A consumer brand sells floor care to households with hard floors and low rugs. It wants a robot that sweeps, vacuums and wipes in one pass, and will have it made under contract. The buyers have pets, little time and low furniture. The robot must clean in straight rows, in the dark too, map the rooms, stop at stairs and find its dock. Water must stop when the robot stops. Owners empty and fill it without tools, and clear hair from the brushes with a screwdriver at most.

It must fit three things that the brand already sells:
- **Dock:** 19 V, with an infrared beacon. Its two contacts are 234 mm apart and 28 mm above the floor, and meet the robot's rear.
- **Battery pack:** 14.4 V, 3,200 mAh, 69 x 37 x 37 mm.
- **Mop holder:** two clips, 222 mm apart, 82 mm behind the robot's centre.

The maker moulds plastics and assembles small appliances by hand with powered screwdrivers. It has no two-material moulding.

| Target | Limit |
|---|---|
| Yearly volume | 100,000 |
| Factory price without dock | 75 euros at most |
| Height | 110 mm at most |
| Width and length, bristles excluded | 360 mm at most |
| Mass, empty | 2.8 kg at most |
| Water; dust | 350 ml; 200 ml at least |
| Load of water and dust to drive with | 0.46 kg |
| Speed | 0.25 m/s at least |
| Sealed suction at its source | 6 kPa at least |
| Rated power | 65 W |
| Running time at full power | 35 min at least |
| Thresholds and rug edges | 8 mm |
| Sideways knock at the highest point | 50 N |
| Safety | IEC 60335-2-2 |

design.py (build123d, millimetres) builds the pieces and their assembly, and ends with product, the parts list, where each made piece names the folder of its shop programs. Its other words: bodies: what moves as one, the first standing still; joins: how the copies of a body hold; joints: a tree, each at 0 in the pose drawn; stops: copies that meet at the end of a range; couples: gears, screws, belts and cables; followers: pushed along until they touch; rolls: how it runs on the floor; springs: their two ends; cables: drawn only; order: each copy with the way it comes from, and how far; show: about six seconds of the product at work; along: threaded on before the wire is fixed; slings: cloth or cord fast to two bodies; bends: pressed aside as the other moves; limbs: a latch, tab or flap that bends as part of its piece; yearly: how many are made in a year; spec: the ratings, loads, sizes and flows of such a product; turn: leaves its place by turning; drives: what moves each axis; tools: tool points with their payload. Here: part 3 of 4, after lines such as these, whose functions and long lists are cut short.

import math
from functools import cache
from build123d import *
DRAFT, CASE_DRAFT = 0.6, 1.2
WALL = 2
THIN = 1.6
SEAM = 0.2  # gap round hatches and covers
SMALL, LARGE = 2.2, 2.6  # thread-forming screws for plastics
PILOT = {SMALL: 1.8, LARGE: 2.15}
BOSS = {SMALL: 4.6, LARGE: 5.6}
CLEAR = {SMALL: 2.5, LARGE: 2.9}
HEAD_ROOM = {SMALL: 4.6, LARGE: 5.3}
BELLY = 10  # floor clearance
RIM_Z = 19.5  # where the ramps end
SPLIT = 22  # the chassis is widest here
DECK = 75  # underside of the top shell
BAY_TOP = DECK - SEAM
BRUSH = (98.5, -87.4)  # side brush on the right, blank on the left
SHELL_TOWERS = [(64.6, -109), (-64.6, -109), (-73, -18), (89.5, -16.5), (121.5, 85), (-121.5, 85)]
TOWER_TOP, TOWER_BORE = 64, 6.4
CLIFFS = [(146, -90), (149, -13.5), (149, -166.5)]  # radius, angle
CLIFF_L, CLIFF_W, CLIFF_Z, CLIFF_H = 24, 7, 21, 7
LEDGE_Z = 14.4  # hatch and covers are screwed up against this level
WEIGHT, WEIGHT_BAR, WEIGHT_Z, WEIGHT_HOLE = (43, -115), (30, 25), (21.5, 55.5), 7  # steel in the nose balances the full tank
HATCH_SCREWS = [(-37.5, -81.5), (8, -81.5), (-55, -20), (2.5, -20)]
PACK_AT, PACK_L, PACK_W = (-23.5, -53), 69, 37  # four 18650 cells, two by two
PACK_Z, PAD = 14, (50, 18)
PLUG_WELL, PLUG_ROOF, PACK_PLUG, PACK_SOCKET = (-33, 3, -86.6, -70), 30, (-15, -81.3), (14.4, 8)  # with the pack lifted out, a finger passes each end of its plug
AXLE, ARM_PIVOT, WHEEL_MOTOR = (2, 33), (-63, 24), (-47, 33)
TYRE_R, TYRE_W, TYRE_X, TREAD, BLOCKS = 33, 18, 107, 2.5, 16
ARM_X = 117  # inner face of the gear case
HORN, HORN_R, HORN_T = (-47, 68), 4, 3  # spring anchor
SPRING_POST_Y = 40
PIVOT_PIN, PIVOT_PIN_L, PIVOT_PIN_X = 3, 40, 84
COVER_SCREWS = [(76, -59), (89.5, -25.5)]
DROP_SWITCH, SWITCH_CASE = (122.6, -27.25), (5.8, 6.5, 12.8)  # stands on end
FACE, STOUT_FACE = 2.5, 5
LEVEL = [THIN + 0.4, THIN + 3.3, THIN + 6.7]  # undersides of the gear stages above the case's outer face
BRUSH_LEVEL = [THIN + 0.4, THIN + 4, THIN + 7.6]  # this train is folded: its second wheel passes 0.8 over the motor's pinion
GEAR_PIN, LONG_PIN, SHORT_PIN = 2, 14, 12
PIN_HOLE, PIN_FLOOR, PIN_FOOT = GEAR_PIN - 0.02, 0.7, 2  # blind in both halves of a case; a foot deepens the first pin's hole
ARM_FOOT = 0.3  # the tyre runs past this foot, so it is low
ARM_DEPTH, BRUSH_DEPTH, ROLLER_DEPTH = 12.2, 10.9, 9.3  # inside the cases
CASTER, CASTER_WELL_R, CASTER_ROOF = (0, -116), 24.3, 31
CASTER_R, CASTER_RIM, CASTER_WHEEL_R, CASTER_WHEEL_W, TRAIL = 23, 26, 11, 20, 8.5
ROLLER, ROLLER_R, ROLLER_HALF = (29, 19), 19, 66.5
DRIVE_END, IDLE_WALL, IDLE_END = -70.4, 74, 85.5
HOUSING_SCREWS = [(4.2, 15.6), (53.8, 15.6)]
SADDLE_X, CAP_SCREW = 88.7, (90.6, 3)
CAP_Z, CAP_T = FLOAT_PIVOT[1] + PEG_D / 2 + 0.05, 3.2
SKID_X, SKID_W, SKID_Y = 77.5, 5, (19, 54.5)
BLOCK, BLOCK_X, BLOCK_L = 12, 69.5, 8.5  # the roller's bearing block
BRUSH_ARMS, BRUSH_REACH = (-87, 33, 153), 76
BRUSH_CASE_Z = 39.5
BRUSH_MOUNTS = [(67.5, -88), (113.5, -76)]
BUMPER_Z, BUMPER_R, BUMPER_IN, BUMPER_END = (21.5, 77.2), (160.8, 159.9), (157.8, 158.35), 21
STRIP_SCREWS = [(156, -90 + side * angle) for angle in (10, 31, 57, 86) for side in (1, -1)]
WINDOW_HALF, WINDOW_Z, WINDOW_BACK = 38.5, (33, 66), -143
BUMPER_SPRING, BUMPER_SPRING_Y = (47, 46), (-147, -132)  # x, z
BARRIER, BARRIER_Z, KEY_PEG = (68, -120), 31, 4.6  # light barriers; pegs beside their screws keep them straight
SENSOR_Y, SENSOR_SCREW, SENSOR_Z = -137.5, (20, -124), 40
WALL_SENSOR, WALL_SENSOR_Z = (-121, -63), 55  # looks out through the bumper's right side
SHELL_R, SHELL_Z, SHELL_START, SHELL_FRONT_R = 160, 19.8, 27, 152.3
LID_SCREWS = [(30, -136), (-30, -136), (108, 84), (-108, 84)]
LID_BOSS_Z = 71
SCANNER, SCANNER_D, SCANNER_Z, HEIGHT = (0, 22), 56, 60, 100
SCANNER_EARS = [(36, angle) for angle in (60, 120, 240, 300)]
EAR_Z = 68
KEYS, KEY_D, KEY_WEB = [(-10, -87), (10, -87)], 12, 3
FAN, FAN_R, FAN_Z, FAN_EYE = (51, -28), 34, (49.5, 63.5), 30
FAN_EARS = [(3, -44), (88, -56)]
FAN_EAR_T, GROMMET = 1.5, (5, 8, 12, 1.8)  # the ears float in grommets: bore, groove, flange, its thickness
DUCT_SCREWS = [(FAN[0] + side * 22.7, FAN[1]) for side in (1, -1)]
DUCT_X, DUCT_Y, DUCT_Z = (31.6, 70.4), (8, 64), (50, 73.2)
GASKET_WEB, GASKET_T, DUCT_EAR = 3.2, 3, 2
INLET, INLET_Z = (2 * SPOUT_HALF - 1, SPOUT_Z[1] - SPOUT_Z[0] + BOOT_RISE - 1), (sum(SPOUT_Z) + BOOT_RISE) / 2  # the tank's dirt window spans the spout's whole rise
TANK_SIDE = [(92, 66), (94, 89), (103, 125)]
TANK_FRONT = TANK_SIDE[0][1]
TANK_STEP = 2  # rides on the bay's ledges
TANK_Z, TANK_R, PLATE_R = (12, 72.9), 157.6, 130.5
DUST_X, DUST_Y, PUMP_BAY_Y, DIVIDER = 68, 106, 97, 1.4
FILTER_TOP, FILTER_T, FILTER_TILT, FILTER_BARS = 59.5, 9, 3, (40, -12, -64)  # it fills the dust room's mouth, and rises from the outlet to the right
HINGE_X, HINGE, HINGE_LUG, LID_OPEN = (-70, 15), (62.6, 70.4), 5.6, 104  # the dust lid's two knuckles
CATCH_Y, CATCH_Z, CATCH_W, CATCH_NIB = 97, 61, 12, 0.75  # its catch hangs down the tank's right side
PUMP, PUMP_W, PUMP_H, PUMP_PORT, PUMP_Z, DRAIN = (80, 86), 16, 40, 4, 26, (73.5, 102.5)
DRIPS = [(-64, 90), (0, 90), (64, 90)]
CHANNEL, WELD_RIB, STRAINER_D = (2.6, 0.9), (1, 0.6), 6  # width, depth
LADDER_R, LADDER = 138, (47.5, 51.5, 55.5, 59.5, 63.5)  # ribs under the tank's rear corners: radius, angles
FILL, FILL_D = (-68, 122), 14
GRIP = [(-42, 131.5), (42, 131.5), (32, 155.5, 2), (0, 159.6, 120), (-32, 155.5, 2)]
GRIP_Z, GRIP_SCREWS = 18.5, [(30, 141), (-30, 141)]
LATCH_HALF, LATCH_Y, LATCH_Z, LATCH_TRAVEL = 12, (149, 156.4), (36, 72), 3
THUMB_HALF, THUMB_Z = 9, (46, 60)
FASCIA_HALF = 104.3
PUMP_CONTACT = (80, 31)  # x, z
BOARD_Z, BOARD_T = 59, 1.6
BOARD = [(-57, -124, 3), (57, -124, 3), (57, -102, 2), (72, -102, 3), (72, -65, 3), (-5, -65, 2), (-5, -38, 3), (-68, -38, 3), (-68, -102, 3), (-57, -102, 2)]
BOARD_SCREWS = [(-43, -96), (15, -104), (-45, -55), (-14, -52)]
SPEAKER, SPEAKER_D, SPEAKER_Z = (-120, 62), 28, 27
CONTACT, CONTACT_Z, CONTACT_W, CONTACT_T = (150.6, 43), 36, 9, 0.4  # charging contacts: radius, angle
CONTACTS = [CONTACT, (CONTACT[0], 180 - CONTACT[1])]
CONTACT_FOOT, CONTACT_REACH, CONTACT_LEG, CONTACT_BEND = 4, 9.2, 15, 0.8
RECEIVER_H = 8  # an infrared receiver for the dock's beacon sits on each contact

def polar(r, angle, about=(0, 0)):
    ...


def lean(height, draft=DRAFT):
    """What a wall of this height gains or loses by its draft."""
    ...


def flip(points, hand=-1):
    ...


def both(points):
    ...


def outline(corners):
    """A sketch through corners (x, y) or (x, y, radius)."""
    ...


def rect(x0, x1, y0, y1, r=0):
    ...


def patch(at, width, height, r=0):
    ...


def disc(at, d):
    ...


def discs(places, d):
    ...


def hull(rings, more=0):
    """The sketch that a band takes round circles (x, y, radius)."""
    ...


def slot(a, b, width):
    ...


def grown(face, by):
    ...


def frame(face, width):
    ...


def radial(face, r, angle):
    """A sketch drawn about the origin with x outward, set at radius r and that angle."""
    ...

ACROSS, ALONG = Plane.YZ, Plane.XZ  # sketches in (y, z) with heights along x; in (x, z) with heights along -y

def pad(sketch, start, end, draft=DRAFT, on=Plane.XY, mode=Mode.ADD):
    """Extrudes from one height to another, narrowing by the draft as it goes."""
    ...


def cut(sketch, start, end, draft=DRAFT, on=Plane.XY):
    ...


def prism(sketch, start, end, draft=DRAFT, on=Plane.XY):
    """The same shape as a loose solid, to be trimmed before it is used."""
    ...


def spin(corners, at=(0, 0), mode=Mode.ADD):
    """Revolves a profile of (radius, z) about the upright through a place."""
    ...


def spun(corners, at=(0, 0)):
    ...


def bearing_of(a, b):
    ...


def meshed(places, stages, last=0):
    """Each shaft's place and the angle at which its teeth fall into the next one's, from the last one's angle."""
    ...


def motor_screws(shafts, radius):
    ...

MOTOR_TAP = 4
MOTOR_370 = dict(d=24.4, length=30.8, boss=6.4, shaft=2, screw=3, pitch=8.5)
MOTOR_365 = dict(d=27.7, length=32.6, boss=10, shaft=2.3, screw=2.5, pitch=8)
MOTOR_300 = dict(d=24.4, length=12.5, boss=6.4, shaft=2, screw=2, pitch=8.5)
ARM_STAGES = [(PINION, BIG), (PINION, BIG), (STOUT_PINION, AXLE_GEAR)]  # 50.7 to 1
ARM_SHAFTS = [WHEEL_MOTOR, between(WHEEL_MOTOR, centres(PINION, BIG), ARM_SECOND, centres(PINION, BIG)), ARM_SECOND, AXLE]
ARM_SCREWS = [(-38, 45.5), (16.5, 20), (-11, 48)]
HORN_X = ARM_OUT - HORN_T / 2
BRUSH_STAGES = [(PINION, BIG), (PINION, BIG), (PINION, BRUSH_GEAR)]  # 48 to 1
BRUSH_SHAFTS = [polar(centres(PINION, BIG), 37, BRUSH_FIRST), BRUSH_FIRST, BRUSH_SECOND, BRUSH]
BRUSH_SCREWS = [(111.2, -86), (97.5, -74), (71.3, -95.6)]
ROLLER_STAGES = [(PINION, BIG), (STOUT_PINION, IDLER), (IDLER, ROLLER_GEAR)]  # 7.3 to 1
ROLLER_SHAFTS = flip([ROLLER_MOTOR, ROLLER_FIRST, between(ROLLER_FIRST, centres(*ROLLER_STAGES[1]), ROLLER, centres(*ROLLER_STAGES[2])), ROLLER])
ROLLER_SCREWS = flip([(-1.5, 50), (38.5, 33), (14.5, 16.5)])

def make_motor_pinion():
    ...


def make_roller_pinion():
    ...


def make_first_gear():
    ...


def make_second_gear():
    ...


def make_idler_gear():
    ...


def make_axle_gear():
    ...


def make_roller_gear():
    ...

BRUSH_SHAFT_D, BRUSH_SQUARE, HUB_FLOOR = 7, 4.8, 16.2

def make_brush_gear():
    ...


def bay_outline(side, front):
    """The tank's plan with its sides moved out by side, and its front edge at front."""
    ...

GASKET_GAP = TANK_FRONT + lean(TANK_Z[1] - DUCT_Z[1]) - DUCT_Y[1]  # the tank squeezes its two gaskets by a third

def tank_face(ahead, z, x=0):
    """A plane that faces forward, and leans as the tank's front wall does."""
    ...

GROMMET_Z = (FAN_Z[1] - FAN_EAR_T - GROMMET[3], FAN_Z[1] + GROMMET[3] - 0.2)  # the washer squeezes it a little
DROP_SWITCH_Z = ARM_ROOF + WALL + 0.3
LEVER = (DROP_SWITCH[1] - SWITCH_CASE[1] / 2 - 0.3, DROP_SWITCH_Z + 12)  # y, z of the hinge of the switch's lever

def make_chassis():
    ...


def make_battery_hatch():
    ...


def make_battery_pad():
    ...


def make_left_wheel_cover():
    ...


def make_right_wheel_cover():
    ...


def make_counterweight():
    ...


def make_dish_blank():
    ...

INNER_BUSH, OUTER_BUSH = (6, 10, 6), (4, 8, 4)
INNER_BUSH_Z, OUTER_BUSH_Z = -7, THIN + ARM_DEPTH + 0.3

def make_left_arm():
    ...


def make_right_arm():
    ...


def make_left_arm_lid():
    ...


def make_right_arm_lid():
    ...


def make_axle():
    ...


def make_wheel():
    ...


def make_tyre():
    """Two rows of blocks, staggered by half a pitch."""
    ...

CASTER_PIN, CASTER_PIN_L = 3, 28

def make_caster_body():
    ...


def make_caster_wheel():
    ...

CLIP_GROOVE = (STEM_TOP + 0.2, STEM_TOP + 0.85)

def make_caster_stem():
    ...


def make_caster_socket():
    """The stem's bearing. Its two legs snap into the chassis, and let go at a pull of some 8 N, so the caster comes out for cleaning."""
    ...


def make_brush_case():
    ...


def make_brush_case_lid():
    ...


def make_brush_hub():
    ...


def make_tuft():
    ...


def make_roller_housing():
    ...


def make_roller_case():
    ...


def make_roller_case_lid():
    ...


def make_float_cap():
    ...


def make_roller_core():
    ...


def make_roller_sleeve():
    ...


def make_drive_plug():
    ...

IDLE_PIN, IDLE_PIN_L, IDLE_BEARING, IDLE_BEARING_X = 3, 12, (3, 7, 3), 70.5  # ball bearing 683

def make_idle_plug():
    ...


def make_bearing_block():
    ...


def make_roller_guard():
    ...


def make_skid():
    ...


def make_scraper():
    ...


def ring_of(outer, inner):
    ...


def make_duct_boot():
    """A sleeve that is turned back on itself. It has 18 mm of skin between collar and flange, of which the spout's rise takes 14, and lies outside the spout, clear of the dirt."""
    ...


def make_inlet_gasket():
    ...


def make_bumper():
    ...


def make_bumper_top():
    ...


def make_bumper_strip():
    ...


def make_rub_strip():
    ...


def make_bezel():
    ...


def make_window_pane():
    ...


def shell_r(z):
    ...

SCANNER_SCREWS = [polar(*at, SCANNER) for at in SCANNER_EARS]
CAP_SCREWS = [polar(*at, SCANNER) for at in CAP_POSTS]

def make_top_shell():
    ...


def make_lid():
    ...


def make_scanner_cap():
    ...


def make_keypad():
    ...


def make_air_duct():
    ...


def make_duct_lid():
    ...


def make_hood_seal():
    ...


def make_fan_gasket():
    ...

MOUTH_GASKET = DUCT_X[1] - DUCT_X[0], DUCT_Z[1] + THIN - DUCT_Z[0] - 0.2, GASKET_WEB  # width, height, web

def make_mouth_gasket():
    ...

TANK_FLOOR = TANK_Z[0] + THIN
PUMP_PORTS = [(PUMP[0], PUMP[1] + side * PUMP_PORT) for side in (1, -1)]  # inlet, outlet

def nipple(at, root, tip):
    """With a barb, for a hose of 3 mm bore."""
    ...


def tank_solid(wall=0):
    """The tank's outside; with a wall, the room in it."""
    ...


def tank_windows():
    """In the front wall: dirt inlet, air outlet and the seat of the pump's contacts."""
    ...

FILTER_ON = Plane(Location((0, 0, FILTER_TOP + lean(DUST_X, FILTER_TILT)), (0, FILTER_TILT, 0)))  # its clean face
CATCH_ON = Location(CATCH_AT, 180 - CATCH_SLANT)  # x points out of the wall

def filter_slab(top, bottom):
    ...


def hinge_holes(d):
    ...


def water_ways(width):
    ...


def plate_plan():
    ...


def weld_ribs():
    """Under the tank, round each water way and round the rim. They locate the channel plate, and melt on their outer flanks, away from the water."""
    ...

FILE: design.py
@cache
def make_tank():
    bottom, top = TANK_Z
    root = DIVIDER / 2 + lean(top - bottom, 0.55)
    x, y, pump = DUST_X + DIVIDER / 2, DUST_Y + DIVIDER / 2, PUMP_BAY_Y + DIVIDER / 2
    with BuildPart() as tank:
        add(tank_solid() - tank_solid(THIN))
        dividers = outline([(-110, y - root), (x - root, y - root), (x - root, 60), (x + root, 60), (x + root, pump - root), (110, pump - root), (110, pump + root),
                            (x + root, pump + root), (x + root, y + root), (-110, y + root)])  # dust ahead, water behind, the pump in the left corner
        ledges = [patch((at, TANK_FRONT + THIN), 2.1, 7.6) for at in (-80, -45, 45)] + [rect(at - 1.05, at + 1.05, DUST_Y - 3.8, y) for at in (-80, -45, -12, 40)]  # for the filter
        ribs = [radial(rect(133, 152, -0.7, 0.7), 0, 90 + side * angle) for angle in (23, 27, 31, 35) for side in (1, -1)]
        (u, v), half = PUMP, PUMP_W / 2 + 0.1
        cradle = [rect(x, 100, v - half - 1.3, v - half), rect(x, u - half, v - 0.7, v + 0.7), rect(u + half, 100, v - 0.7, v + 0.7), rect(u - 0.7, u + 0.7, v + half, pump)]
        seats = [rect(x, u - 5, v - 0.7, v + 0.7), rect(u + 5, 100, v - 0.7, v + 0.7)]  # the pump stands on these
        add([walls & tank_solid(0.8) for walls in (prism(dividers, bottom, top, 0.55), prism(ledges, bottom, top, 0.55) & filter_slab(-FILTER_T, -90), prism(ribs, bottom, SPLIT),
                                                   prism(cradle, bottom, PUMP_Z + 3), prism(seats, bottom, PUMP_Z))])
        pad(discs(GRIP_SCREWS, BOSS[LARGE]), GRIP_Z + 1, GRIP_Z + 8.6)
        cut(discs(GRIP_SCREWS, PILOT[LARGE] + 0.05), GRIP_Z, GRIP_Z + 7.2)
        for at in PUMP_PORTS:
            nipple(at, TANK_FLOOR, TANK_FLOOR + 5.5)
        u, v = (at + STRAINER_D / 2 + 1.2 for at in DRAIN)
        pad(outline([(x, pump), (u, pump), (u, v, 4), (x, v)]), TANK_FLOOR, TANK_FLOOR + 1.2, 0)  # the strainer's seat
        cut(disc(DRAIN, STRAINER_D - 0.3), TANK_FLOOR + 1.2, TANK_FLOOR, 0)
        cut(disc(DRAIN, STRAINER_D - 1.6), TANK_FLOOR, TANK_FLOOR - 0.6, 0)
        cut(discs([*PUMP_PORTS, DRAIN], 1.5), bottom, TANK_FLOOR + 5.5, 0)
        add(weld_ribs())
        rungs = [radial(rect(PLATE_R + 1.2, LADDER_R + 1, -0.5, 0.5), 0, angle) for first in LADDER for angle in (first, 180 - first)]
        sector = [(0, 0), polar(170, LADDER[0] - 0.3), polar(170, LADDER[-1] + 0.3)]
        add(prism(rungs, bottom, BELLY + 0.3, 0) & prism(disc((0, 0), 2 * LADDER_R), BELLY, bottom, 0))
        pad([(frame(disc((0, 0), 2 * LADDER_R + 1), 1) & outline(flip(sector, hand))).face() for hand in (1, -1)], bottom, BELLY + 0.3, 0)
        pad([rect(at - HINGE_LUG / 2, at + HINGE_LUG / 2, HINGE[0] - 4, TANK_FRONT + 0.5) for at in HINGE_X], top, 2 * HINGE[1] - top)  # their corners stop the open lid
        pad(CATCH_ON * rect(-0.8, CATCH_NIB, -3, 3), top, CATCH_Z + 0.1)
        add([tank_windows(), *hinge_holes(GEAR_PIN + 0.2)], mode=Mode.SUBTRACT)
    return tank.part

def make_channel_plate():
    """Welded under the tank: its grooves lead from the drain to the pump, and from the pump to the three drip holes."""
    top = TANK_Z[0]
    with BuildPart() as plate:
        pad(plate_plan(), BELLY, top, 0)
        cut(water_ways(CHANNEL[0]), top, top - CHANNEL[1], 0)
        add(weld_ribs(), mode=Mode.SUBTRACT)
        cut(discs(DRIPS, 1.4), BELLY, top, 0)
        cut(discs(DRIPS, 3) + discs(both([(45, 109)]), 2), BELLY, BELLY + 0.2, 0)
        lands = [rect(-86, 86, 69.5, 82, 3), disc((81, 74), 6.4), slot((-66, 90), (66, 90), 7), slot((81, 91), (77, 103), 7),
                 outline([(-4, 95.2, 1), (62, 95.2, 2), (70, 84.5, 1), (75, 87.5, 2), (68, 103.5, 4), (-4, 103.5, 4)])]
        for land in (*lands, grown(plate_plan(), -2.5)):
            cut(frame(land, 0.7), BELLY, BELLY + 0.2, 0)
    return plate.part


def tank_top():
    top = TANK_Z[1]
    plan = prism(bay_outline(TANK_STEP + lean(top - SPLIT), TANK_FRONT), top, top + THIN, 0) & prism(disc((0, 0), 2 * TANK_R), top, top + THIN, 0)
    return plan - prism(rect(-LATCH_HALF - 0.3, LATCH_HALF + 0.3, LATCH_Y[0] - 0.3, 170), top, top + THIN, 0)


def tank_mouths():
    """The dust room, the pump's bay and the water room, at the tank's rim."""
    plan = tank_solid(THIN).faces().sort_by(Axis.Z)[-1].moved(Pos(0, 0, -TANK_Z[1]))
    dust, pump = rect(-120, DUST_X, 0, DUST_Y), rect(DUST_X + DIVIDER, 120, 0, PUMP_BAY_Y)
    return [face.face() for face in (plan & dust, plan & pump, plan - grown(dust, DIVIDER) - grown(pump, DIVIDER))]


def dust_mouth(more=0):
    return grown(tank_mouths()[0], more)


def make_tank_lid():
    top = TANK_Z[1]
    with BuildPart() as lid:
        add(tank_top())
        cut(rect(-120, DUST_X + DIVIDER, 0, DUST_Y + DIVIDER), top, top + THIN, 0)
        skirts = [ring_of(Face(grown(room, -1).outer_wire().offset_2d(0.98)), grown(room, -1.2)) for room in tank_mouths()[1:]]
        pad(skirts, top, top - 2, 0)  # shear joints, 0.3 larger before the weld
        pad(patch(PUMP, 1.4, PUMP_W - 3), top, PUMP_Z + PUMP_H + 0.1)  # keeps the pump on its hoses
        recess = [(*FILL, FILL_D / 2 + 3.3), (FILL[0] + 19, FILL[1], 5)]  # for the plug, its tab and a fingernail
        pad(hull(recess, 1.5), top, top - 1.4, 0)
        cut(hull(recess), top + THIN, top + 0.1, 0)
        cut(disc(FILL, FILL_D), top + THIN, top - 1.4, 0)
    return lid.part


def catch_window():
    return prism(CATCH_ON * rect(-0.3, CATCH_NIB + 0.55, -2.4, 2.4), TANK_Z[1] + THIN, CATCH_Z)


def catch_width(inner):
    """The band that the catch lies in, from so far off the tank's wall."""
    return prism(CATCH_ON * rect(inner, 30, -CATCH_W / 2, CATCH_W / 2), TANK_Z[1], CATCH_Z - 7)


def make_dust_lid():
    """It lies on all four walls of the dust room. A finger under the catch's tip frees and lifts it with 4 N."""
    top, (y, z), inner = TANK_Z[1], HINGE, CATCH_NIB + 0.25
    with BuildPart() as lid:
        add(tank_top() & prism(rect(-120, DUST_X + DIVIDER - SEAM, 0, DUST_Y + DIVIDER - SEAM), top, top + THIN, 0))
        pad(frame(dust_mouth(-3.9), 1.2), top, top - 2, 0)  # locates the seal
        add(prism(discs([(x, at) for x in FILTER_BARS for at in (TANK_FRONT + 10, DUST_Y - 8)], 2.6), top, FILTER_TOP - 5) - filter_slab(0.1, -20))  # hold the filter down
        knuckle = outline([(y - 2.6, top + THIN, 1.5), (y - 2.6, z - 2.6, 2.5), (y + 2.6, z - 2.6, 2.5), (y + 2.6, top + 1), (y + 1.5, top + THIN)])
        forks = [rect(x + side * (HINGE_LUG / 2 + 0.2), x + side * SHORT_PIN / 2, y - 2.6, TANK_FRONT + 1) for x in HINGE_X for side in (1, -1)]
        add(prism(knuckle, -100, 100, 0, ACROSS) & prism(forks, top, z - 3))
        pad(forks, top, top + THIN, 0)
        add(hinge_holes(PIN_HOLE), mode=Mode.SUBTRACT)
        arm = outline([(inner, top), (inner + 1.3, top), (inner + 1.5, CATCH_Z - 3), (inner + 4.2, CATCH_Z - 5.4), (inner + 3.3, CATCH_Z - 6.4), (inner + 0.2, CATCH_Z - 3.6)])
        barb = outline([(0, CATCH_Z), (inner + 0.8, CATCH_Z), (inner + 0.8, CATCH_Z - 3.6), (inner + 0.2, CATCH_Z - 3.6), (0, CATCH_Z - 0.6)])
        on = Plane(CATCH_ON * ALONG.location)
        add(prism(arm, -CATCH_W, CATCH_W, 0, on) & catch_width(0))
        add(prism(barb, -CATCH_W, CATCH_W, 0, on) & prism(CATCH_ON * rect(-5, 5, -2, 2), CATCH_Z, CATCH_Z - 7))
        pad(CATCH_ON * rect(-2, inner + 1.3, -CATCH_W / 2, CATCH_W / 2), top, top + THIN, 0)
        add(catch_window(), mode=Mode.SUBTRACT)
    return lid.part


LIP_Z = TANK_Z[1] - 1.3


def make_dust_seal():
    """Its lip slopes up and outward: that leads it in, and the suction presses it on the dust room's walls."""
    top, foot = TANK_Z[1], LIP_Z - 2
    with BuildPart() as seal:  # 40 Shore A
        pad(dust_mouth(0.3), LIP_Z, LIP_Z + 0.25, 0)
        pad(dust_mouth(0.3), LIP_Z, foot, 48)
        cut(dust_mouth(-0.7), LIP_Z + 0.25, LIP_Z - 1.2, 48)
        pad(dust_mouth(-2), top, foot, 0)
        cut(dust_mouth(-3.8), top, foot, 0)
    return seal.part


def make_fill_plug():
    r = FILL_D / 2 + 0.3
    with BuildPart() as plug:
        spin([(0, 1.4), (r + 2.5, 1.4), (r + 2.5, 0), (r, 0), (r, -2.5), (r - 0.6, -4), (r - 1.8, -4), (r - 1.8, 0), (0, 0)])
        pad(rect(r, 17, -3.5, 3.5, 2.5), 0, 1.4, 0)
        cut(disc((0, 0), 1), 0, 1.4, 0)  # lets air in as the pump draws water
    return plug.part


FLAP, FLAP_T, FLAP_Z, FLAP_ROOT = (INLET[0] + 3, 29, 1.5), 0.5, 37, 48  # width, height, corner; its middle; it is glued above its root
FLAP_ON = tank_face(-THIN - FLAP_T, FLAP_Z)
FLAP_Y = FLAP_ON.origin.Y


def make_inlet_flap():
    with BuildPart() as flap:  # the air lifts it; it keeps the dust in when the fan stops
        pad(patch((0, 0), *FLAP), 0, FLAP_T, 0, FLAP_ON)
    return flap.part


def behind_tank(more=0):
    top = TANK_Z[1]
    return spun([(0, 0), (TANK_R - lean(top) + more, 0), (TANK_R + lean(90 - top) + more, 90), (0, 90)])


def thumb_window():
    return prism(rect(-THUMB_HALF - 0.3, THUMB_HALF + 0.3, THUMB_Z[0] - LATCH_TRAVEL, THUMB_Z[1], 2), -156, -180, 0, ALONG)


def make_tank_fascia():
    with BuildPart() as fascia:
        spin([(0, SHELL_Z), (SHELL_R, SHELL_Z), (shell_r(DECK), TANK_Z[1] + THIN), (0, TANK_Z[1] + THIN)])
        add(behind_tank(), mode=Mode.SUBTRACT)
        pad(rect(-FASCIA_HALF, FASCIA_HALF, 100, 170), SHELL_Z, 90, mode=Mode.INTERSECT)
        add(thumb_window(), mode=Mode.SUBTRACT)
    return fascia.part


LATCH_SPRING = (0, sum(LATCH_Y) / 2 - 0.6)


def make_tank_grip():
    floor = GRIP_Z - THIN
    with BuildPart() as grip:
        pad(outline(GRIP), GRIP_Z, 12, 3)
        cut(grown(outline(GRIP), -1.9), 12, floor, 2)
        pad([rect(x - 0.7, x + 0.7, 132.5, 144.5) for x in (-13.5, -4.5, 4.5, 13.5)] + [rect(-16, 16, 143.8, 145.2)], floor, 12.4, 1)
        pad([rect(x - 0.7, x + 0.7, 149.5, 157.6 - abs(x) / 9) for x in (-22.5, -13.5, -4.5, 4.5, 13.5, 22.5)], floor, 12.4, 1)
        add(prism(outline([(130, 11), (130, 12), (146, 13), (162, 16), (162, 11)]), -50, 50, 0, ACROSS), mode=Mode.SUBTRACT)
        cut(discs(GRIP_SCREWS, CLEAR[LARGE]), floor, GRIP_Z, 0)
        pad(disc(LATCH_SPRING, 3.2), GRIP_Z, GRIP_Z + 6)  # holds the latch's spring
    return grip.part


def make_tank_latch():
    (front, rear), (low, high) = LATCH_Y, LATCH_Z
    with BuildPart() as latch:
        pad(rect(-LATCH_HALF, LATCH_HALF, low, high), -rear, -front, DRAFT, ALONG)
        cut(rect(-LATCH_HALF + THIN, LATCH_HALF - THIN, low + THIN, high - THIN), -front, -rear + THIN, DRAFT, ALONG)
        pad(rect(-THUMB_HALF, THUMB_HALF, *THUMB_Z, 2), -rear, -rear - 2.9, 0, ALONG)
        cut(rect(-THUMB_HALF + THIN, THUMB_HALF - THIN, THUMB_Z[0] + THIN, THUMB_Z[1] - THIN), -rear + THIN, -rear - 1.3, 0, ALONG)
        pad([patch((0, z), 2 * THUMB_HALF - 4, 1.4) for z in (50, 53, 56)], -rear - 2.9, -rear - 3.6, 0, ALONG)
        tooth = outline([(rear, high - 1), (rear, DECK + 1.7), (rear - 0.2, DECK + 1.7), (rear - 3.6, BAY_TOP - 0.6), (rear - 3.6, high - 1)])  # leads in at 36 degrees
        add(prism(tooth, -7, 7, 0, ACROSS) & prism(rect(-6, 6, high - 2, DECK + 3), -rear, -front, DRAFT, ALONG))
        pad(rect(-6, 6, high - 1, DECK + 1.7), -rear, -rear - 0.6, 0, ALONG)  # 1 mm clear of the shell's rim at the end of the push
        for z in (low + 4, high - 4):  # pads and a foot take up the play in the guide, so that the latch doesn't cock
            pad(patch((0, z), 8, 4), -rear, 0.25 + lean(TANK_Z[1] - z + LATCH_TRAVEL + 2) - TANK_R, 0, ALONG)
        pad(rect(-LATCH_HALF + 2, LATCH_HALF - 2, low + 0.2, low + THIN - 0.2), -front, -front + 0.35, 0, ALONG)
        pad([rect(x - 0.7, x + 0.7, low - 2, low + 1) for x in (3.5, -3.5)], -rear, -front, DRAFT, ALONG)  # the spring's end lies between these
    return latch.part


# ---------------------------------------------------------------- board and contacts

def make_main_board():
    with BuildPart() as board:
        pad(outline(BOARD), 0, BOARD_T, 0)
        cut(discs(BOARD_SCREWS, CLEAR[SMALL]), 0, BOARD_T, 0)
    return board.part


def make_charging_contact():
    t, x, r = CONTACT_T, CONTACT_REACH, CONTACT_BEND
    with BuildPart() as contact:
        pad(outline([(-CONTACT_FOOT, 0), (x - t, 0, r), (x - t, t - CONTACT_LEG), (x, t - CONTACT_LEG), (x, t, r + t), (-CONTACT_FOOT, t)]), -CONTACT_W / 2, CONTACT_W / 2, 0, ALONG)
        cut(disc((0, 0), CLEAR[SMALL]), 0, t, 0)
    return contact.part


# ---------------------------------------------------------------- springs: outer diameter, wire, active coils, free and fitted length

ARM_SPRING = dict(outer=7, wire=0.7, coils=42, free=42, fitted=SPRING_POST_Y - HORN[0] - HORN_R)  # 9.3 N, which is 6.3 at the tyre, where 7.4 of weight keep the arm on its stop
BUMPER_COIL = dict(outer=5, wire=0.35, coils=9, free=19, fitted=BUMPER_SPRING_Y[1] - BUMPER_SPRING_Y[0])  # 0.7 N each, 1.3 N pressed
LATCH_COIL = dict(outer=5, wire=0.5, coils=12, free=23, fitted=LATCH_Z[0] - GRIP_Z)  # 3 N, 5 N pressed


def tube(outer, bore, length):
    with BuildPart() as part:
        pad(frame(disc((0, 0), outer), (outer - bore) / 2), 0, length, 0)
    return part.part


def coil(spring):
    return tube(spring["outer"], spring["outer"] - 2 * spring["wire"], spring["fitted"])


def make_arm_spring():
    return coil(ARM_SPRING)


def make_bumper_spring():
    return coil(BUMPER_COIL)


def make_latch_spring():
    return coil(LATCH_COIL)


# ---------------------------------------------------------------- bought parts

@cache
def make_screw(d, length, pointed=True):
    """Pan head with a cross recess: thread-forming if pointed, else ISO 7045."""
    r, high = (0.95 * d, 0.83 * d) if pointed else (min(d, 2.8), 0.8 * d)
    tip = [(0.1 * d, -length), (d / 2, 0.8 * d - length)] if pointed else [(0.38 * d, -length), (d / 2, 0.12 * d - length)]
    with BuildPart() as screw:
        spin([(0, -length), *tip, (d / 2, 0), (r, 0), (r, high, 0.45 * high), (0, high)])
        cut([patch((0, 0), 1.1 * d, 0.25 * d), patch((0, 0), 0.25 * d, 1.1 * d)], high, 0.45 * high, 0)
    return screw.part


@cache
def make_dowel(d, length):
    with BuildPart() as pin:  # ISO 2338
        pad(disc((0, 0), d), 0, length, 0)
        chamfer(pin.edges().filter_by(GeomType.CIRCLE), d / 10)
    return pin.part


def make_bush(bore, outer, length):
    with BuildPart() as bush:
        add(tube(outer, bore, length))
        chamfer(bush.edges().filter_by(GeomType.CIRCLE), 0.3)
    return bush.part


def make_clip():
    with BuildPart() as clip:  # DIN 6799, 3.2
        add(tube(7, 3.2, 0.6))
        cut(outline([(0, -1.3), (4, -1.8), (4, 1.8), (0, 1.3)]), 0, 0.6, 0)
    return clip.part


def make_motor(motor, encoder=False):
    r, back = motor["d"] / 2, -motor["length"]
    with BuildPart() as can:
        spin([(0, 1.4), (motor["boss"] / 2, 1.4), (motor["boss"] / 2, 0), (r, 0, 0.8), (r, back + 2), (r - 0.4, back + 2), (r - 0.4, back), (0, back)])
        cut(discs([(0, motor["pitch"]), (0, -motor["pitch"])], motor["screw"]), 0, -MOTOR_TAP, 0)
        if encoder:  # its board, with two Hall sensors and a plug
            pad(disc((0, 0), motor["d"] - 1.4), back, back - 1.4, 0)
            pad([patch((0, 8.6), 9, 3), patch((-8, -3), 2, 3), patch((3, -8), 3, 2)], back - 1.4, back - 4.4, 0)
        else:
            pad([patch((side * r * 0.66, 0), 0.5, 2.6) for side in (1, -1)], back, back - 3, 0)
        cut(disc((0, 0), motor["shaft"] + 0.06), 2, back - 5 if encoder else back + 2, 0)
    return can.part


def make_rotor(motor, encoder=False):
    back = -motor["length"]
    with BuildPart() as rotor:
        pad(disc((0, 0), motor["shaft"]), back - 4.4 if encoder else back + 2.2, LEVEL[0] + FACE + 0.3, 0)
        if encoder:  # magnet disc
            pad(disc((0, 0), 12), back - 2, back - 4.4, 0)
    return rotor.part


def make_drop_switch():
    width, depth, length = SWITCH_CASE
    with BuildPart() as case:  # ultra-subminiature microswitch, size D2F
        pad(patch((0, 0), width, depth), 0, length, 0)
        pad([patch((0, length / 2 + z), 1.2, 0.5) for z in (-5.08, 0, 5.08)], -depth / 2, -depth / 2 - 3.5, 0, ALONG)
        pad([patch((x, length - 0.8), 1, 1.6) for x in (2.1, -2.1)], depth / 2, depth / 2 + 1, 0, ALONG)
    return case.part


def make_drop_lever():
    with BuildPart() as lever:
        pad(slot((0, 0), polar(11.5, -105), 0.3), -1.5, 1.5, 0, ACROSS)
    return lever.part


def make_pack_socket():
    with BuildPart() as socket:  # 3 poles at 3.96 mm; its flange bears the push of the plug, its barbs the pull
        pad(patch((0, 0), *PACK_SOCKET), -8, 3, 0)
        pad(patch((0, 0), PACK_SOCKET[0] + 3, PACK_SOCKET[1] + 1.2), -WALL, -WALL - 1.2, 0)
        end = PACK_SOCKET[0] / 2
        pad(outline([(-end - 0.5, 0.05), (end + 0.5, 0.05), (end, 2.5), (-end, 2.5)]), -1.5, 1.5, 0, ALONG)
        cut([patch((x, 0), 0.8, 5) for x in (end - 1.2, 1.2 - end)], 3, -WALL, 0)
        cut(patch((0, 0), PACK_SOCKET[0] - 1.6, PACK_SOCKET[1] - 1.6), -8, -2.5, 0)
    return socket.part


def make_pack_plug():
    with BuildPart() as plug:
        pad(patch((0, 0), PACK_SOCKET[0] - 1.56, PACK_SOCKET[1] - 1.56), -12.5, -2.5, 0)
    return plug.part


def make_fan_housing():
    low, top = FAN_Z
    with BuildPart() as fan:
        outlet = [(x - FAN[0], y - FAN[1]) for x, y in ((62, -12), (84, -28), (84, -10), (90.6, 3), (90.6, DUCT_Y[0] - 0.2), (71, DUCT_Y[0] - 0.2), (71, 0))]
        passage = [(x - FAN[0], y - FAN[1]) for x, y in ((64, -14), (82.5, -28), (82.5, -9.6), (89.1, 3.4), (89.1, DUCT_Y[0]), (72.5, DUCT_Y[0]), (72.5, -1))]
        ears, taps = ([(x - FAN[0], y - FAN[1]) for x, y in places] for places in (FAN_EARS, DUCT_SCREWS))
        pad([disc((0, 0), 2 * FAN_R - 2), outline(outlet)], low, top, 0)
        pad([slot(at, polar(FAN_R - 6, bearing_of((0, 0), at)), GROMMET[2] + 2) for at in ears], top - FAN_EAR_T, top, 0)
        pad(disc((0, 0), 26), low, low - 17, 0)  # motor
        pad(patch((0, 0), 27, 27, 5), low - 17, low - 18.6, 0)  # its driver board
        cut([disc((0, 0), 2 * FAN_R - 5), outline(passage)], low + 1.5, top - 3.8, 0)
        cut(disc((0, 0), FAN_EYE), top, low + 1.5, 0)
        cut(disc((0, 0), 3.1), low + 2, low - 14, 0)
        cut(discs(ears, GROMMET[1]), top, top - FAN_EAR_T, 0)
        cut(discs(taps, 2.5), top, top - 3.6, 0)  # brass inserts
    return fan.part


def make_grommet():
    bore, groove, flange, t = GROMMET
    with BuildPart() as grommet:
        spin([(bore / 2, t), (flange / 2, t, 0.7), (flange / 2, 0), (groove / 2, 0), (groove / 2, -FAN_EAR_T), (flange / 2, -FAN_EAR_T), (flange / 2, -FAN_EAR_T - t, 0.7), (bore / 2, -FAN_EAR_T - t)])
    return grommet.part


WASHER = (9, 3.2, 0.8)  # ISO 7093, M3


def make_fan_impeller():
    low, top = FAN_Z[0] + 2, FAN_Z[1] - 4.3
    with BuildPart() as impeller:
        spin([(0, low - 15), (1.5, low - 15), (1.5, low), (26, low), (26, low + 1), (6, low + 1), (2, low + 6), (0, low + 6)])
        pad([slot(polar(13, angle), polar(25, angle - 45), 1) for angle in range(0, 360, 40)], low + 1, top, 0)
    return impeller.part


def make_scanner_base():
    ears = [polar(*at) for at in SCANNER_EARS]
    with BuildPart() as base:
        pad(hull([(0, 0, 30), (0, -42, 11.5)]), SCANNER_Z + 2, EAR_Z + 4, 0)
        pad(patch((0, 5), 36, 30, 3), SCANNER_Z, SCANNER_Z + 2, 0)  # board
        pad(disc((0, -42), 21), SCANNER_Z + 2, SCANNER_Z - 11, 0)  # motor
        pad([slot(at, (at[0] * 0.7, at[1] * 0.7), 7) for at in ears], EAR_Z - THIN, EAR_Z, 0)
        cut(discs(ears, BOSS[SMALL] + 1), EAR_Z, DECK, 0)
        cut(discs(ears, HEAD_ROOM[SMALL] + 1), SCANNER_Z, EAR_Z - THIN, 0)
        cut(discs(ears, CLEAR[SMALL]), SCANNER_Z, EAR_Z, 0)
        cut(hull([(0, 0, 27), (0, -42, 7)]), EAR_Z, EAR_Z + 4, 0)  # the belt runs in here
        pad(disc((0, -42), 10), EAR_Z, EAR_Z + 3.5, 0)
        cut(disc((0, 0), 20.1), EAR_Z, SCANNER_Z + 3, 0)
    return base.part


def make_scanner_head():
    r, top = SCANNER_D / 2, HEIGHT - 3.5
    with BuildPart() as head:
        spin([(0, SCANNER_Z + 3), (10, SCANNER_Z + 3), (10, EAR_Z + 0.5), (25, EAR_Z + 0.5), (25, DECK - 1), (r, DECK - 1), (r, top, 2), (0, top)])
        cut([disc((-10, 87.5), 8), disc((12, 87.5), 5.5)], r + 1, r - 8, 0, ALONG)  # receiver and laser
    return head.part


def make_battery():
    with BuildPart() as pack:
        pad(rect(-PACK_W / 2, PACK_W / 2, 0, PACK_W, 9), -PACK_L / 2, PACK_L / 2, 0, ACROSS)
    return pack.part


def make_cliff_sensor():
    with BuildPart() as sensor:
        pad(patch((0, 0), CLIFF_W, CLIFF_L, 3.4), 0, CLIFF_H, 0)
        pad(patch((0, 0), CLIFF_W - 2.4, CLIFF_L - 2.4, 2.2), 0, -1, 0)  # window
        pad(patch((0, 0), 3.5, 7), CLIFF_H, CLIFF_H + 1.5, 0)  # plug
    return sensor.part


def make_object_sensor():
    with BuildPart() as sensor:
        pad(rect(-33, 33, WINDOW_Z[0] + 2, WINDOW_Z[1] - 2, 3), -SENSOR_Y, -SENSOR_Y - 9, 0, ALONG)
        cut([disc((0, 50), 9), *discs(both([(22, 50)]), 6)], -SENSOR_Y, -SENSOR_Y - 1.5, 0, ALONG)  # camera between two line lasers
        pad([slot(at, (at[0], SENSOR_Y + 5), 7) for at in both([SENSOR_SCREW])], SENSOR_Z, SENSOR_Z + THIN, 0)
        cut(discs(both([SENSOR_SCREW]), CLEAR[SMALL]), SENSOR_Z, SENSOR_Z + THIN, 0)
    return sensor.part


def sensor_foot(sides):
    """An ear for one screw, with holes for the pegs beside it."""
    pegs = [(side * KEY_PEG, 0) for side in sides]
    pad(patch((0, -0.5), 2 * KEY_PEG + 4.4, 7, 1), 0, THIN, 0)
    cut([disc((0, 0), CLEAR[SMALL]), *discs(pegs, 2)], 0, THIN, 0)


def make_light_barrier():
    with BuildPart() as barrier:
        sensor_foot((1, -1))
        pad(rect(-7.5, 7.5, -12, -3.5), 0, 6, 0)
        cut(rect(-4, 4, -12, -7), 0, 6, 0)
    return barrier.part


def make_wall_sensor():
    with BuildPart() as sensor:
        sensor_foot((1,))
        pad(rect(-12, -4, -8, 8, 1), 0, 7, 0)
        cut(discs([(-4, 3.5), (4, 3.5)], 4), -12, -11, 0, ACROSS)  # emitter and receiver
    return sensor.part


def make_dock_receiver():
    with BuildPart() as receiver:
        pad(slot((0, 0), (4, 0), 4.8), 0, THIN, 0)
        pad(rect(3.2, CONTACT_REACH - 0.3, -CONTACT_W / 2, CONTACT_W / 2, 0.8), 0, RECEIVER_H, 0)
        cut(disc((0, 0), CLEAR[SMALL]), 0, THIN, 0)
    return receiver.part


def make_speaker():
    r = SPEAKER_D / 2
    with BuildPart() as speaker:
        spin([(0, -3.9), (6.75, -3.9), (6.75, -2), (11, -2), (11.6, 0), (r, 0), (r, 1.1), (r - 2, 1.1), (5, -0.9), (0, 0.3)])
    return speaker.part


def make_pump():
    with BuildPart() as pump:
        pad(patch((0, 0), PUMP_W, PUMP_W, 4), 0, 14, 0)
        pad(disc((0, 0), 15.5), 14, PUMP_H, 0)
        for y in (PUMP_PORT, -PUMP_PORT):
            nipple((0, y), 0, -5.5)
        cut(discs([(0, PUMP_PORT), (0, -PUMP_PORT)], 1.5), -5.5, 3, 0)
    return pump.part


def make_pump_pads():
    with BuildPart() as pads:
        pad(patch((0, 0), 10, 6), 0, -4, 0)
    return pads.part


PLUNGERS, PLUNGER_TRAVEL = both([(2.5, 0)]), (-1.1, 0.6)


def make_pump_pins():
    with BuildPart() as pins:
        pad(patch((0, 0), 10, 6), 1.6, 6.4, 0)
        cut(discs(PLUNGERS, 1.56), 1.6, 3.2, 0)
        cut(slot(*PLUNGERS, 2.1), 3.2 - PLUNGER_TRAVEL[1], 4.2 - PLUNGER_TRAVEL[0], 0)
    return pins.part


def make_pump_plungers():
    with BuildPart() as plungers:
        pad(discs(PLUNGERS, 1.5), 0, 3.2, 0)
        pad(slot(*PLUNGERS, 2), 3.2, 4.2, 0)
    return plungers.part


def make_filter():
    """60 square cm of face and 300 of paper. Its slanted end lets it in one way only."""
    ends = [DUST_X - 3, *FILTER_BARS, -TANK_SIDE[0][0] + 3]
    with BuildPart() as element:
        add(prism(dust_mouth(0.1), TANK_Z[1], TANK_FLOOR) & filter_slab(0, -FILTER_T))
        cut([rect(x, x + 1, TANK_FRONT + 4.5, DUST_Y - 3) for right, left in zip(ends, ends[1:]) for x in range(left + 2, right - 2, 2)], 0, 2 - FILTER_T, 0, FILTER_ON)  # pleats
        pad(patch((FILTER_BARS[1], (TANK_FRONT + THIN + DUST_Y) / 2), THIN, 14), 0, 6.5, 0, FILTER_ON)  # to lift it by
    return element.part


def make_strainer():
    with BuildPart() as strainer:
        pad(disc((0, 0), STRAINER_D), 0, 1.2, 0)
        cut(disc((0, 0), STRAINER_D - 1.6), 0.4, 1.2, 0)
        cut(discs([(0, 0), *(polar(1.5, angle) for angle in range(0, 360, 60))], 1.1), 0, 0.4, 0)
    return strainer.part


def make_hose():
    return tube(5, 3, HOSE_Z[1] - HOSE_Z[0])


# ---------------------------------------------------------------- places

def up(at, z, turn=0):
    return Location((at[0], at[1], z), (0, 0, turn))


def from_below(at, z):
    """For a screw that is driven upward."""
    return Location((at[0], at[1], z), (180, 0, 0))


def across(x, y, z):
    """For a piece whose own z lies along x."""
    return Pos(x, y, z) * ACROSS.location


def forward(x, y, z):
    """For a piece whose own z points forward."""
    return Pos(x, y, z) * ALONG.location


def round_rim(r, angle, z):
    return up(polar(r, angle), z, angle)


class GearCase:
    """Where a gear case lies in the robot, and where its shafts and screws lie."""

    def __init__(self, plane, shafts, stages, screws, motor, depth, last=0, foot=PIN_FOOT):
        self.at, self.height = plane.location, 2 * THIN + depth
        self.shafts = [self.at * place for place in meshed(shafts, stages, last)]
        self.motor = self.at * up(shafts[0], 0, (bearing_of(shafts[0], shafts[1]) + 90) % 180 - 90)
        self.motor_screws = [self.at * up(at, THIN) for at in motor_screws(shafts, motor["pitch"])]
        self.screws = [self.at * up(at, self.height) for at in screws]
        self.pins = [self.on(1, PIN_FLOOR - foot), self.on(2, PIN_FLOOR)]

    def on(self, shaft, z):
        return self.shafts[shaft] * Pos(0, 0, z)


LEFT = GearCase(ACROSS.offset(ARM_X), ARM_SHAFTS, ARM_STAGES, ARM_SCREWS, MOTOR_370, ARM_DEPTH, foot=ARM_FOOT)
RIGHT = GearCase(Plane((-ARM_X, 0, 0), (0, -1, 0), (-1, 0, 0)), flip(ARM_SHAFTS), ARM_STAGES, flip(ARM_SCREWS), MOTOR_370, ARM_DEPTH, foot=ARM_FOOT)
SWEEP = GearCase(Plane((0, 0, BRUSH_CASE_Z), (-1, 0, 0), (0, 0, -1)), BRUSH_SHAFTS, BRUSH_STAGES, BRUSH_SCREWS, MOTOR_300, BRUSH_DEPTH, -BRUSH_ARMS[0])
DRIVE = GearCase(Plane((DRIVE_END, 0, 0), (0, -1, 0), (-1, 0, 0)), ROLLER_SHAFTS, ROLLER_STAGES, ROLLER_SCREWS, MOTOR_365, ROLLER_DEPTH, foot=0)
ARMS = [LEFT, RIGHT]
BRUSH_AT = flip([BRUSH])[0]
CASTER_AXLE = (CASTER[1] - TRAIL, CASTER_WHEEL_R)
CONTACT_Y = TANK_FRONT + lean(TANK_Z[1] - PUMP_CONTACT[1])  # where the pump's pads meet their pins
HOSE_Z = (TANK_FLOOR + 0.5, PUMP_Z - 0.5)

if __name__ == "__main__":
    short_screw, small_screw, large_screw, long_screw = make_screw(SMALL, 6.5), make_screw(SMALL, 8), make_screw(LARGE, 8), make_screw(LARGE, 10)
    first_gear, second_gear, pinion, wheel, tyre, axle, axle_gear = make_first_gear(), make_second_gear(), make_motor_pinion(), make_wheel(), make_tyre(), make_axle(), make_axle_gear()
    wheel_motor, wheel_rotor, inner_bush, outer_bush = make_motor(MOTOR_370, True), make_rotor(MOTOR_370, True), make_bush(*INNER_BUSH), make_bush(*OUTER_BUSH)
    switch, lever, arm_spring, bumper_spring, skid, float_cap = make_drop_switch(), make_drop_lever(), make_arm_spring(), make_bumper_spring(), make_skid(), make_float_cap()
    tuft, hose, cliff_sensor, barrier, contact = make_tuft(), make_hose(), make_cliff_sensor(), make_light_barrier(), make_charging_contact()
    weight, washer, grommet, receiver = make_counterweight(), tube(*WASHER), make_grommet(), make_dock_receiver()
    assembly = Compound(children=[
        Location() * make_chassis(),  # Chassis-1
        up(BRUSH, RIM_Z) * make_dish_blank(),  # Dish blank-1
        up(PACK_AT, PACK_Z) * make_battery(),  # Battery-1
        up(PACK_PLUG, PLUG_ROOF + WALL) * make_pack_socket(),  # Battery socket-1
        up(PACK_PLUG, PLUG_ROOF + WALL) * make_pack_plug(),  # Battery plug-1
        up(PACK_AT, BELLY + WALL) * make_battery_pad(),  # Battery pad-1
        Location() * make_battery_hatch(),  # Battery hatch-1
        *[from_below(at, LEDGE_Z - THIN) * large_screw for at in HATCH_SCREWS],  # Hatch screw
        *[up(at, WEIGHT_Z[0]) * weight for at in both([WEIGHT])],  # Counterweight
        *[up(at, WEIGHT_Z[1]) * washer for at in both([WEIGHT])],  # Weight washer
        *[up(at, WEIGHT_Z[1] + WASHER[2]) * long_screw for at in both([WEIGHT])],  # Weight screw

        LEFT.at * make_left_arm(),  # Left arm-1
        RIGHT.at * make_right_arm(),  # Right arm-1
        LEFT.at * make_left_arm_lid(),  # Left arm lid-1
        RIGHT.at * make_right_arm_lid(),  # Right arm lid-1
        *[place * small_screw for arm in ARMS for place in arm.screws],  # Arm screw
        *[across(x, *ARM_PIVOT) * make_dowel(PIVOT_PIN, PIVOT_PIN_L) for x in (PIVOT_PIN_X, -PIVOT_PIN_X - PIVOT_PIN_L)],  # Pivot pin
        *[arm.motor * wheel_motor for arm in ARMS],  # Wheel motor
        *[arm.on(0, 0) * wheel_rotor for arm in ARMS],  # Wheel rotor
        *[place * make_screw(3, 5, False) for arm in ARMS for place in arm.motor_screws],  # Motor screw
        *[case.on(0, LEVEL[0]) * pinion for case in (*ARMS, SWEEP)],  # Motor pinion
        *[place * make_dowel(GEAR_PIN, LONG_PIN) for case in (*ARMS, SWEEP) for place in case.pins],  # Long gear pin
        *[place * make_dowel(GEAR_PIN, SHORT_PIN) for place in DRIVE.pins],  # Short gear pin
        *[place * first_gear for place in (LEFT.on(1, LEVEL[0]), RIGHT.on(1, LEVEL[0]), SWEEP.on(1, BRUSH_LEVEL[0]), SWEEP.on(2, BRUSH_LEVEL[1]))],  # First gear
        *[place * second_gear for place in (LEFT.on(2, LEVEL[1]), RIGHT.on(2, LEVEL[1]), DRIVE.on(1, LEVEL[0]))],  # Second gear
        *[arm.on(3, LEVEL[2]) * axle_gear for arm in ARMS],  # Axle gear
        *[arm.on(3, 0) * axle for arm in ARMS],  # Axle
        *[arm.on(3, INNER_BUSH_Z) * inner_bush for arm in ARMS],  # Inner bush
        *[arm.on(3, OUTER_BUSH_Z) * outer_bush for arm in ARMS],  # Outer bush
        *[arm.on(3, TYRE_X - ARM_X) * wheel for arm in ARMS],  # Wheel
        *[arm.on(3, TYRE_X - ARM_X) * tyre for arm in ARMS],  # Tyre
        *[forward(x, SPRING_POST_Y, HORN[1]) * arm_spring for x in (HORN_X, -HORN_X)],  # Arm spring
        *[up(at, DROP_SWITCH_Z) * switch for at in both([DROP_SWITCH])],  # Drop switch
        *[Pos(x, *LEVER) * lever for x, _ in both([DROP_SWITCH])],  # Drop lever
        Location() * make_left_wheel_cover(),  # Left wheel cover-1
        Location() * make_right_wheel_cover(),  # Right wheel cover-1
        *[from_below(at, LEDGE_Z - THIN) * large_screw for at in both(COVER_SCREWS)],  # Cover screw

        up(CASTER, 0) * make_caster_body(),  # Caster body-1
        up(CASTER, 0) * make_caster_stem(),  # Caster stem-1
        up(CASTER, 0) * make_caster_socket(),  # Caster socket-1
        up(CASTER, CLIP_GROOVE[0], -90) * make_clip(),  # Caster clip-1
        across(0, *CASTER_AXLE) * make_caster_wheel(),  # Caster wheel-1
        across(-CASTER_PIN_L / 2, *CASTER_AXLE) * make_dowel(CASTER_PIN, CASTER_PIN_L),  # Caster pin-1

        SWEEP.at * make_brush_case(),  # Brush case-1
        SWEEP.at * make_brush_case_lid(),  # Brush case lid-1
        *[place * small_screw for place in SWEEP.screws],  # Brush case screw
        *[up(at, BRUSH_CASE_Z) * long_screw for at in flip(BRUSH_MOUNTS)],  # Brush mount screw
        SWEEP.motor * make_motor(MOTOR_300),  # Brush motor-1
        SWEEP.on(0, 0) * make_rotor(MOTOR_300),  # Brush rotor-1
        *[place * make_screw(2, 4, False) for place in SWEEP.motor_screws],  # Brush motor screw
        SWEEP.on(3, BRUSH_LEVEL[2]) * make_brush_gear(),  # Brush gear-1
        up(BRUSH_AT, 0, BRUSH_ARMS[0]) * make_brush_hub(),  # Brush hub-1
        *[up(BRUSH_AT, 0, angle) * tuft for angle in BRUSH_ARMS],  # Bristle tuft
        from_below(BRUSH_AT, HUB_FLOOR - THIN) * small_screw,  # Brush screw-1

        Location() * make_roller_housing(),  # Roller housing-1
        DRIVE.at * make_roller_case(),  # Roller case-1
        DRIVE.at * make_roller_case_lid(),  # Roller case lid-1
        *[place * small_screw for place in DRIVE.screws],  # Roller case screw
        *[DRIVE.at * up(at, THIN) * small_screw for at in flip(HOUSING_SCREWS)],  # Housing screw
        DRIVE.motor * make_motor(MOTOR_365),  # Roller motor-1
        DRIVE.on(0, 0) * make_rotor(MOTOR_365),  # Roller rotor-1
        *[place * make_screw(2.5, 5, False) for place in DRIVE.motor_screws],  # Roller motor screw
        DRIVE.on(0, LEVEL[0]) * make_roller_pinion(),  # Roller pinion-1
        DRIVE.on(2, LEVEL[1]) * make_idler_gear(),  # Idler gear-1
        DRIVE.on(3, LEVEL[1]) * make_roller_gear(),  # Roller gear-1
        DRIVE.on(3, DRIVE_END + ROLLER_HALF) * make_drive_plug(),  # Drive plug-1
        across(0, *ROLLER) * make_roller_core(),  # Roller core-1
        across(0, *ROLLER) * make_roller_sleeve(),  # Roller sleeve-1

        across(ROLLER_HALF, *ROLLER) * make_idle_plug(),  # Idle plug-1
        across(ROLLER_HALF - 4.6, *ROLLER) * make_dowel(IDLE_PIN, IDLE_PIN_L),  # Idle pin-1
        across(IDLE_BEARING_X, *ROLLER) * tube(4.3, IDLE_BEARING[0], IDLE_BEARING[2]),  # Bearing inner ring-1
        across(IDLE_BEARING_X, *ROLLER) * tube(IDLE_BEARING[1], 4.5, IDLE_BEARING[2]),  # Bearing outer ring-1
        across(BLOCK_X, *ROLLER) * make_bearing_block(),  # Bearing block-1
        Location() * make_roller_guard(),  # Roller guard-1
        *[Pos(x, 0, 0) * skid for x in (SKID_X, -SKID_X)],  # Skid
        Location() * make_scraper(),  # Scraper-1
        Location() * make_duct_boot(),  # Duct boot-1
        tank_face(GASKET_GAP - GASKET_T, INLET_Z).location * make_inlet_gasket(),  # Inlet gasket-1
        *[up(at, CAP_Z) * float_cap for at in both([CAP_SCREW])],  # Float cap
        *[up(at, CAP_Z + CAP_T) * long_screw for at in both([CAP_SCREW])],  # Float cap screw

        up(FAN, 0) * make_fan_housing(),  # Fan-1
        up(FAN, 0) * make_fan_impeller(),  # Fan impeller-1
        *[up(at, FAN_Z[1]) * grommet for at in FAN_EARS],  # Fan grommet
        *[up(at, GROMMET_Z[1]) * washer for at in FAN_EARS],  # Fan washer
        *[up(at, GROMMET_Z[1] + WASHER[2]) * large_screw for at in FAN_EARS],  # Fan screw
        up(FAN, FAN_Z[1]) * make_fan_gasket(),  # Fan gasket-1
        Location() * make_air_duct(),  # Air duct-1
        Location() * make_duct_lid(),  # Duct lid-1
        Location() * make_hood_seal(),  # Hood seal-1
        *[up(at, FAN_Z[1] + DUCT_EAR) * make_screw(2.5, 5, False) for at in DUCT_SCREWS],  # Duct screw
        tank_face(GASKET_GAP - GASKET_T, DUCT_Z[0] + 0.2 + MOUTH_GASKET[1] / 2, FAN[0]).location * make_mouth_gasket(),  # Mouth gasket-1

        Pos(0, 0, BOARD_Z) * make_main_board(),  # Main board-1
        *[up(at, BOARD_Z + BOARD_T) * short_screw for at in BOARD_SCREWS],  # Board screw
        *[round_rim(*at, CLIFF_Z) * cliff_sensor for at in CLIFFS],  # Cliff sensor
        *[up(at, BARRIER_Z) * barrier for at in both([BARRIER])],  # Light barrier
        *[up(at, BARRIER_Z + THIN) * short_screw for at in both([BARRIER])],  # Barrier screw
        Location() * make_object_sensor(),  # Object sensor-1
        *[up(at, SENSOR_Z + THIN) * short_screw for at in both([SENSOR_SCREW])],  # Sensor screw
        *[round_rim(*at, CONTACT_Z) * contact for at in CONTACTS],  # Charging contact
        *[round_rim(*at, CONTACT_Z + CONTACT_T) * receiver for at in CONTACTS],  # Dock receiver
        *[round_rim(*at, CONTACT_Z + CONTACT_T + THIN) * small_screw for at in CONTACTS],  # Contact screw
        up(WALL_SENSOR, WALL_SENSOR_Z) * make_wall_sensor(),  # Wall sensor-1
        up(WALL_SENSOR, WALL_SENSOR_Z + THIN) * short_screw,  # Wall sensor screw-1
        up(SPEAKER, SPEAKER_Z) * make_speaker(),  # Loudspeaker-1
        forward(PUMP_CONTACT[0], CONTACT_Y, PUMP_CONTACT[1]) * make_pump_pins(),  # Pump pins-1
        forward(PUMP_CONTACT[0], CONTACT_Y, PUMP_CONTACT[1]) * make_pump_plungers(),  # Pump plungers-1

        Location() * make_top_shell(),  # Top shell-1
        *[from_below(at, TOWER_TOP - WALL) * long_screw for at in SHELL_TOWERS],  # Shell screw
        Location() * make_lid(),  # Lid-1
        *[from_below(at, LID_BOSS_Z - THIN) * short_screw for at in LID_SCREWS],  # Lid screw
        Location() * make_keypad(),  # Keypad-1
        up(SCANNER, 0) * make_scanner_base(),  # Scanner base-1
        up(SCANNER, 0) * make_scanner_head(),  # Scanner head-1
        *[from_below(at, EAR_Z - THIN) * small_screw for at in SCANNER_SCREWS],  # Scanner screw
        up(SCANNER, 0) * make_scanner_cap(),  # Scanner cap-1
        *[from_below(at, DECK) * small_screw for at in CAP_SCREWS],  # Scanner cap screw

        Location() * make_bumper(),  # Bumper-1
        Location() * make_bumper_top(),  # Bumper top-1
        Location() * make_rub_strip(),  # Rub strip-1
        Location() * make_bezel(),  # Bezel-1
        forward(0, WINDOW_BACK + 1, sum(WINDOW_Z) / 2) * make_window_pane(),  # Window pane-1
        Location() * make_bumper_strip(),  # Bumper strip-1
        *[from_below(polar(*at), BUMPER_Z[0] - 1) * short_screw for at in STRIP_SCREWS],  # Strip screw
        *[forward(x, BUMPER_SPRING_Y[1], z) * bumper_spring for x, z in both([BUMPER_SPRING])],  # Bumper spring

        Location() * make_tank(),  # Tank-1
        Location() * make_channel_plate(),  # Channel plate-1
        Location() * make_tank_lid(),  # Tank lid-1
        Location() * make_dust_lid(),  # Dust lid-1
        Location() * make_dust_seal(),  # Dust seal-1
        *[across(x - SHORT_PIN / 2, *HINGE) * make_dowel(GEAR_PIN, SHORT_PIN) for x in HINGE_X],  # Hinge pin
        Location() * make_tank_fascia(),  # Tank fascia-1
        up(FILL, TANK_Z[1] + 0.1) * make_fill_plug(),  # Fill plug-1
        Location() * make_inlet_flap(),  # Inlet flap-1
        Location() * make_filter(),  # Filter-1
        up(DRAIN, TANK_FLOOR) * make_strainer(),  # Strainer-1
        up(PUMP, PUMP_Z) * make_pump(),  # Pump-1
        *[up(at, HOSE_Z[0]) * hose for at in PUMP_PORTS],  # Hose
        forward(PUMP_CONTACT[0], CONTACT_Y, PUMP_CONTACT[1]) * make_pump_pads(),  # Pump pads-1
        Location() * make_tank_latch(),  # Tank latch-1
        up(LATCH_SPRING, GRIP_Z) * make_latch_spring(),  # Latch spring-1
        Location() * make_tank_grip(),  # Tank grip-1
        *[from_below(at, GRIP_Z - THIN) * large_screw for at in GRIP_SCREWS],  # Grip screw
    ])


# ---------------------------------------------------------------- product

def made(name, material, finish, **more):
    return {name: {"folder": name.lower().replace(" ", "_"), "material": material, "finish": finish, **more}}


def bought(names, what, **more):
    return {name: {"bought": what, **more} for name in names.split(", ")}


def each(name, *numbers):
    """Copies of a piece: the first so many, or from one number to another."""
    return [f"{name}-{k}" for k in range(numbers[0] if numbers[1:] else 1, numbers[-1] + 1)]


def ones(names):
    return [f"{name}-1" for name in names.split(", ")]


def point(place, x=0, y=0, z=0):
    return [round(v, 3) for v in (place * Pos(x, y, z)).position]


def tapped(places, d, pitch, start, end):
    return [{"male": False, "d": d, "pitch": pitch, "from": [*at, start], "to": [*at, end]} for at in places]


def motor_threads(motor):
    return tapped([(0, motor["pitch"]), (0, -motor["pitch"])], motor["screw"], {2: 0.4, 2.5: 0.45, 3: 0.5}[motor["screw"]], 0, -MOTOR_TAP)


def hinge(name, on, at, axis, **more):
    return {"name": name, "type": "hinge", "on": on, "moves": name, "at": list(at), "axis": axis, **more}


def slide(name, on, at, axis, travel, **more):
    return {"name": name, "type": "slide", "on": on, "moves": name, "at": list(at), "axis": axis, "range": travel, **more}


def put(copies, way, travel=40, **more):
    return {"put": copies if isinstance(copies, list) else [copies], "from": list(way), "travel": travel, **more}


X, Y, Z = [1, 0, 0], [0, 1, 0], [0, 0, 1]
ABOVE, BELOW, AHEAD, BEHIND, PORT, STARBOARD = (0, 0, 1), (0, 0, -1), (0, -1, 0), (0, 1, 0), (1, 0, 0), (-1, 0, 0)
GREY, DARK, BLACK, TURQUOISE, WHITE = "#59595b plastic", "#2e2e30 plastic", "black plastic", "#5fd3e0 plastic", "white plastic"
KEY_REACH, KEY_TILT, FLAP_OPEN, CATCH_TILT, TANK_OUT = KEY_D / 2 + KEY_WEB, 5, 70, 6, 110
SIDES = [("left", 1, LEFT, PORT, STARBOARD), ("right", 2, RIGHT, STARBOARD, PORT)]  # name, number, gear case, outward, inward
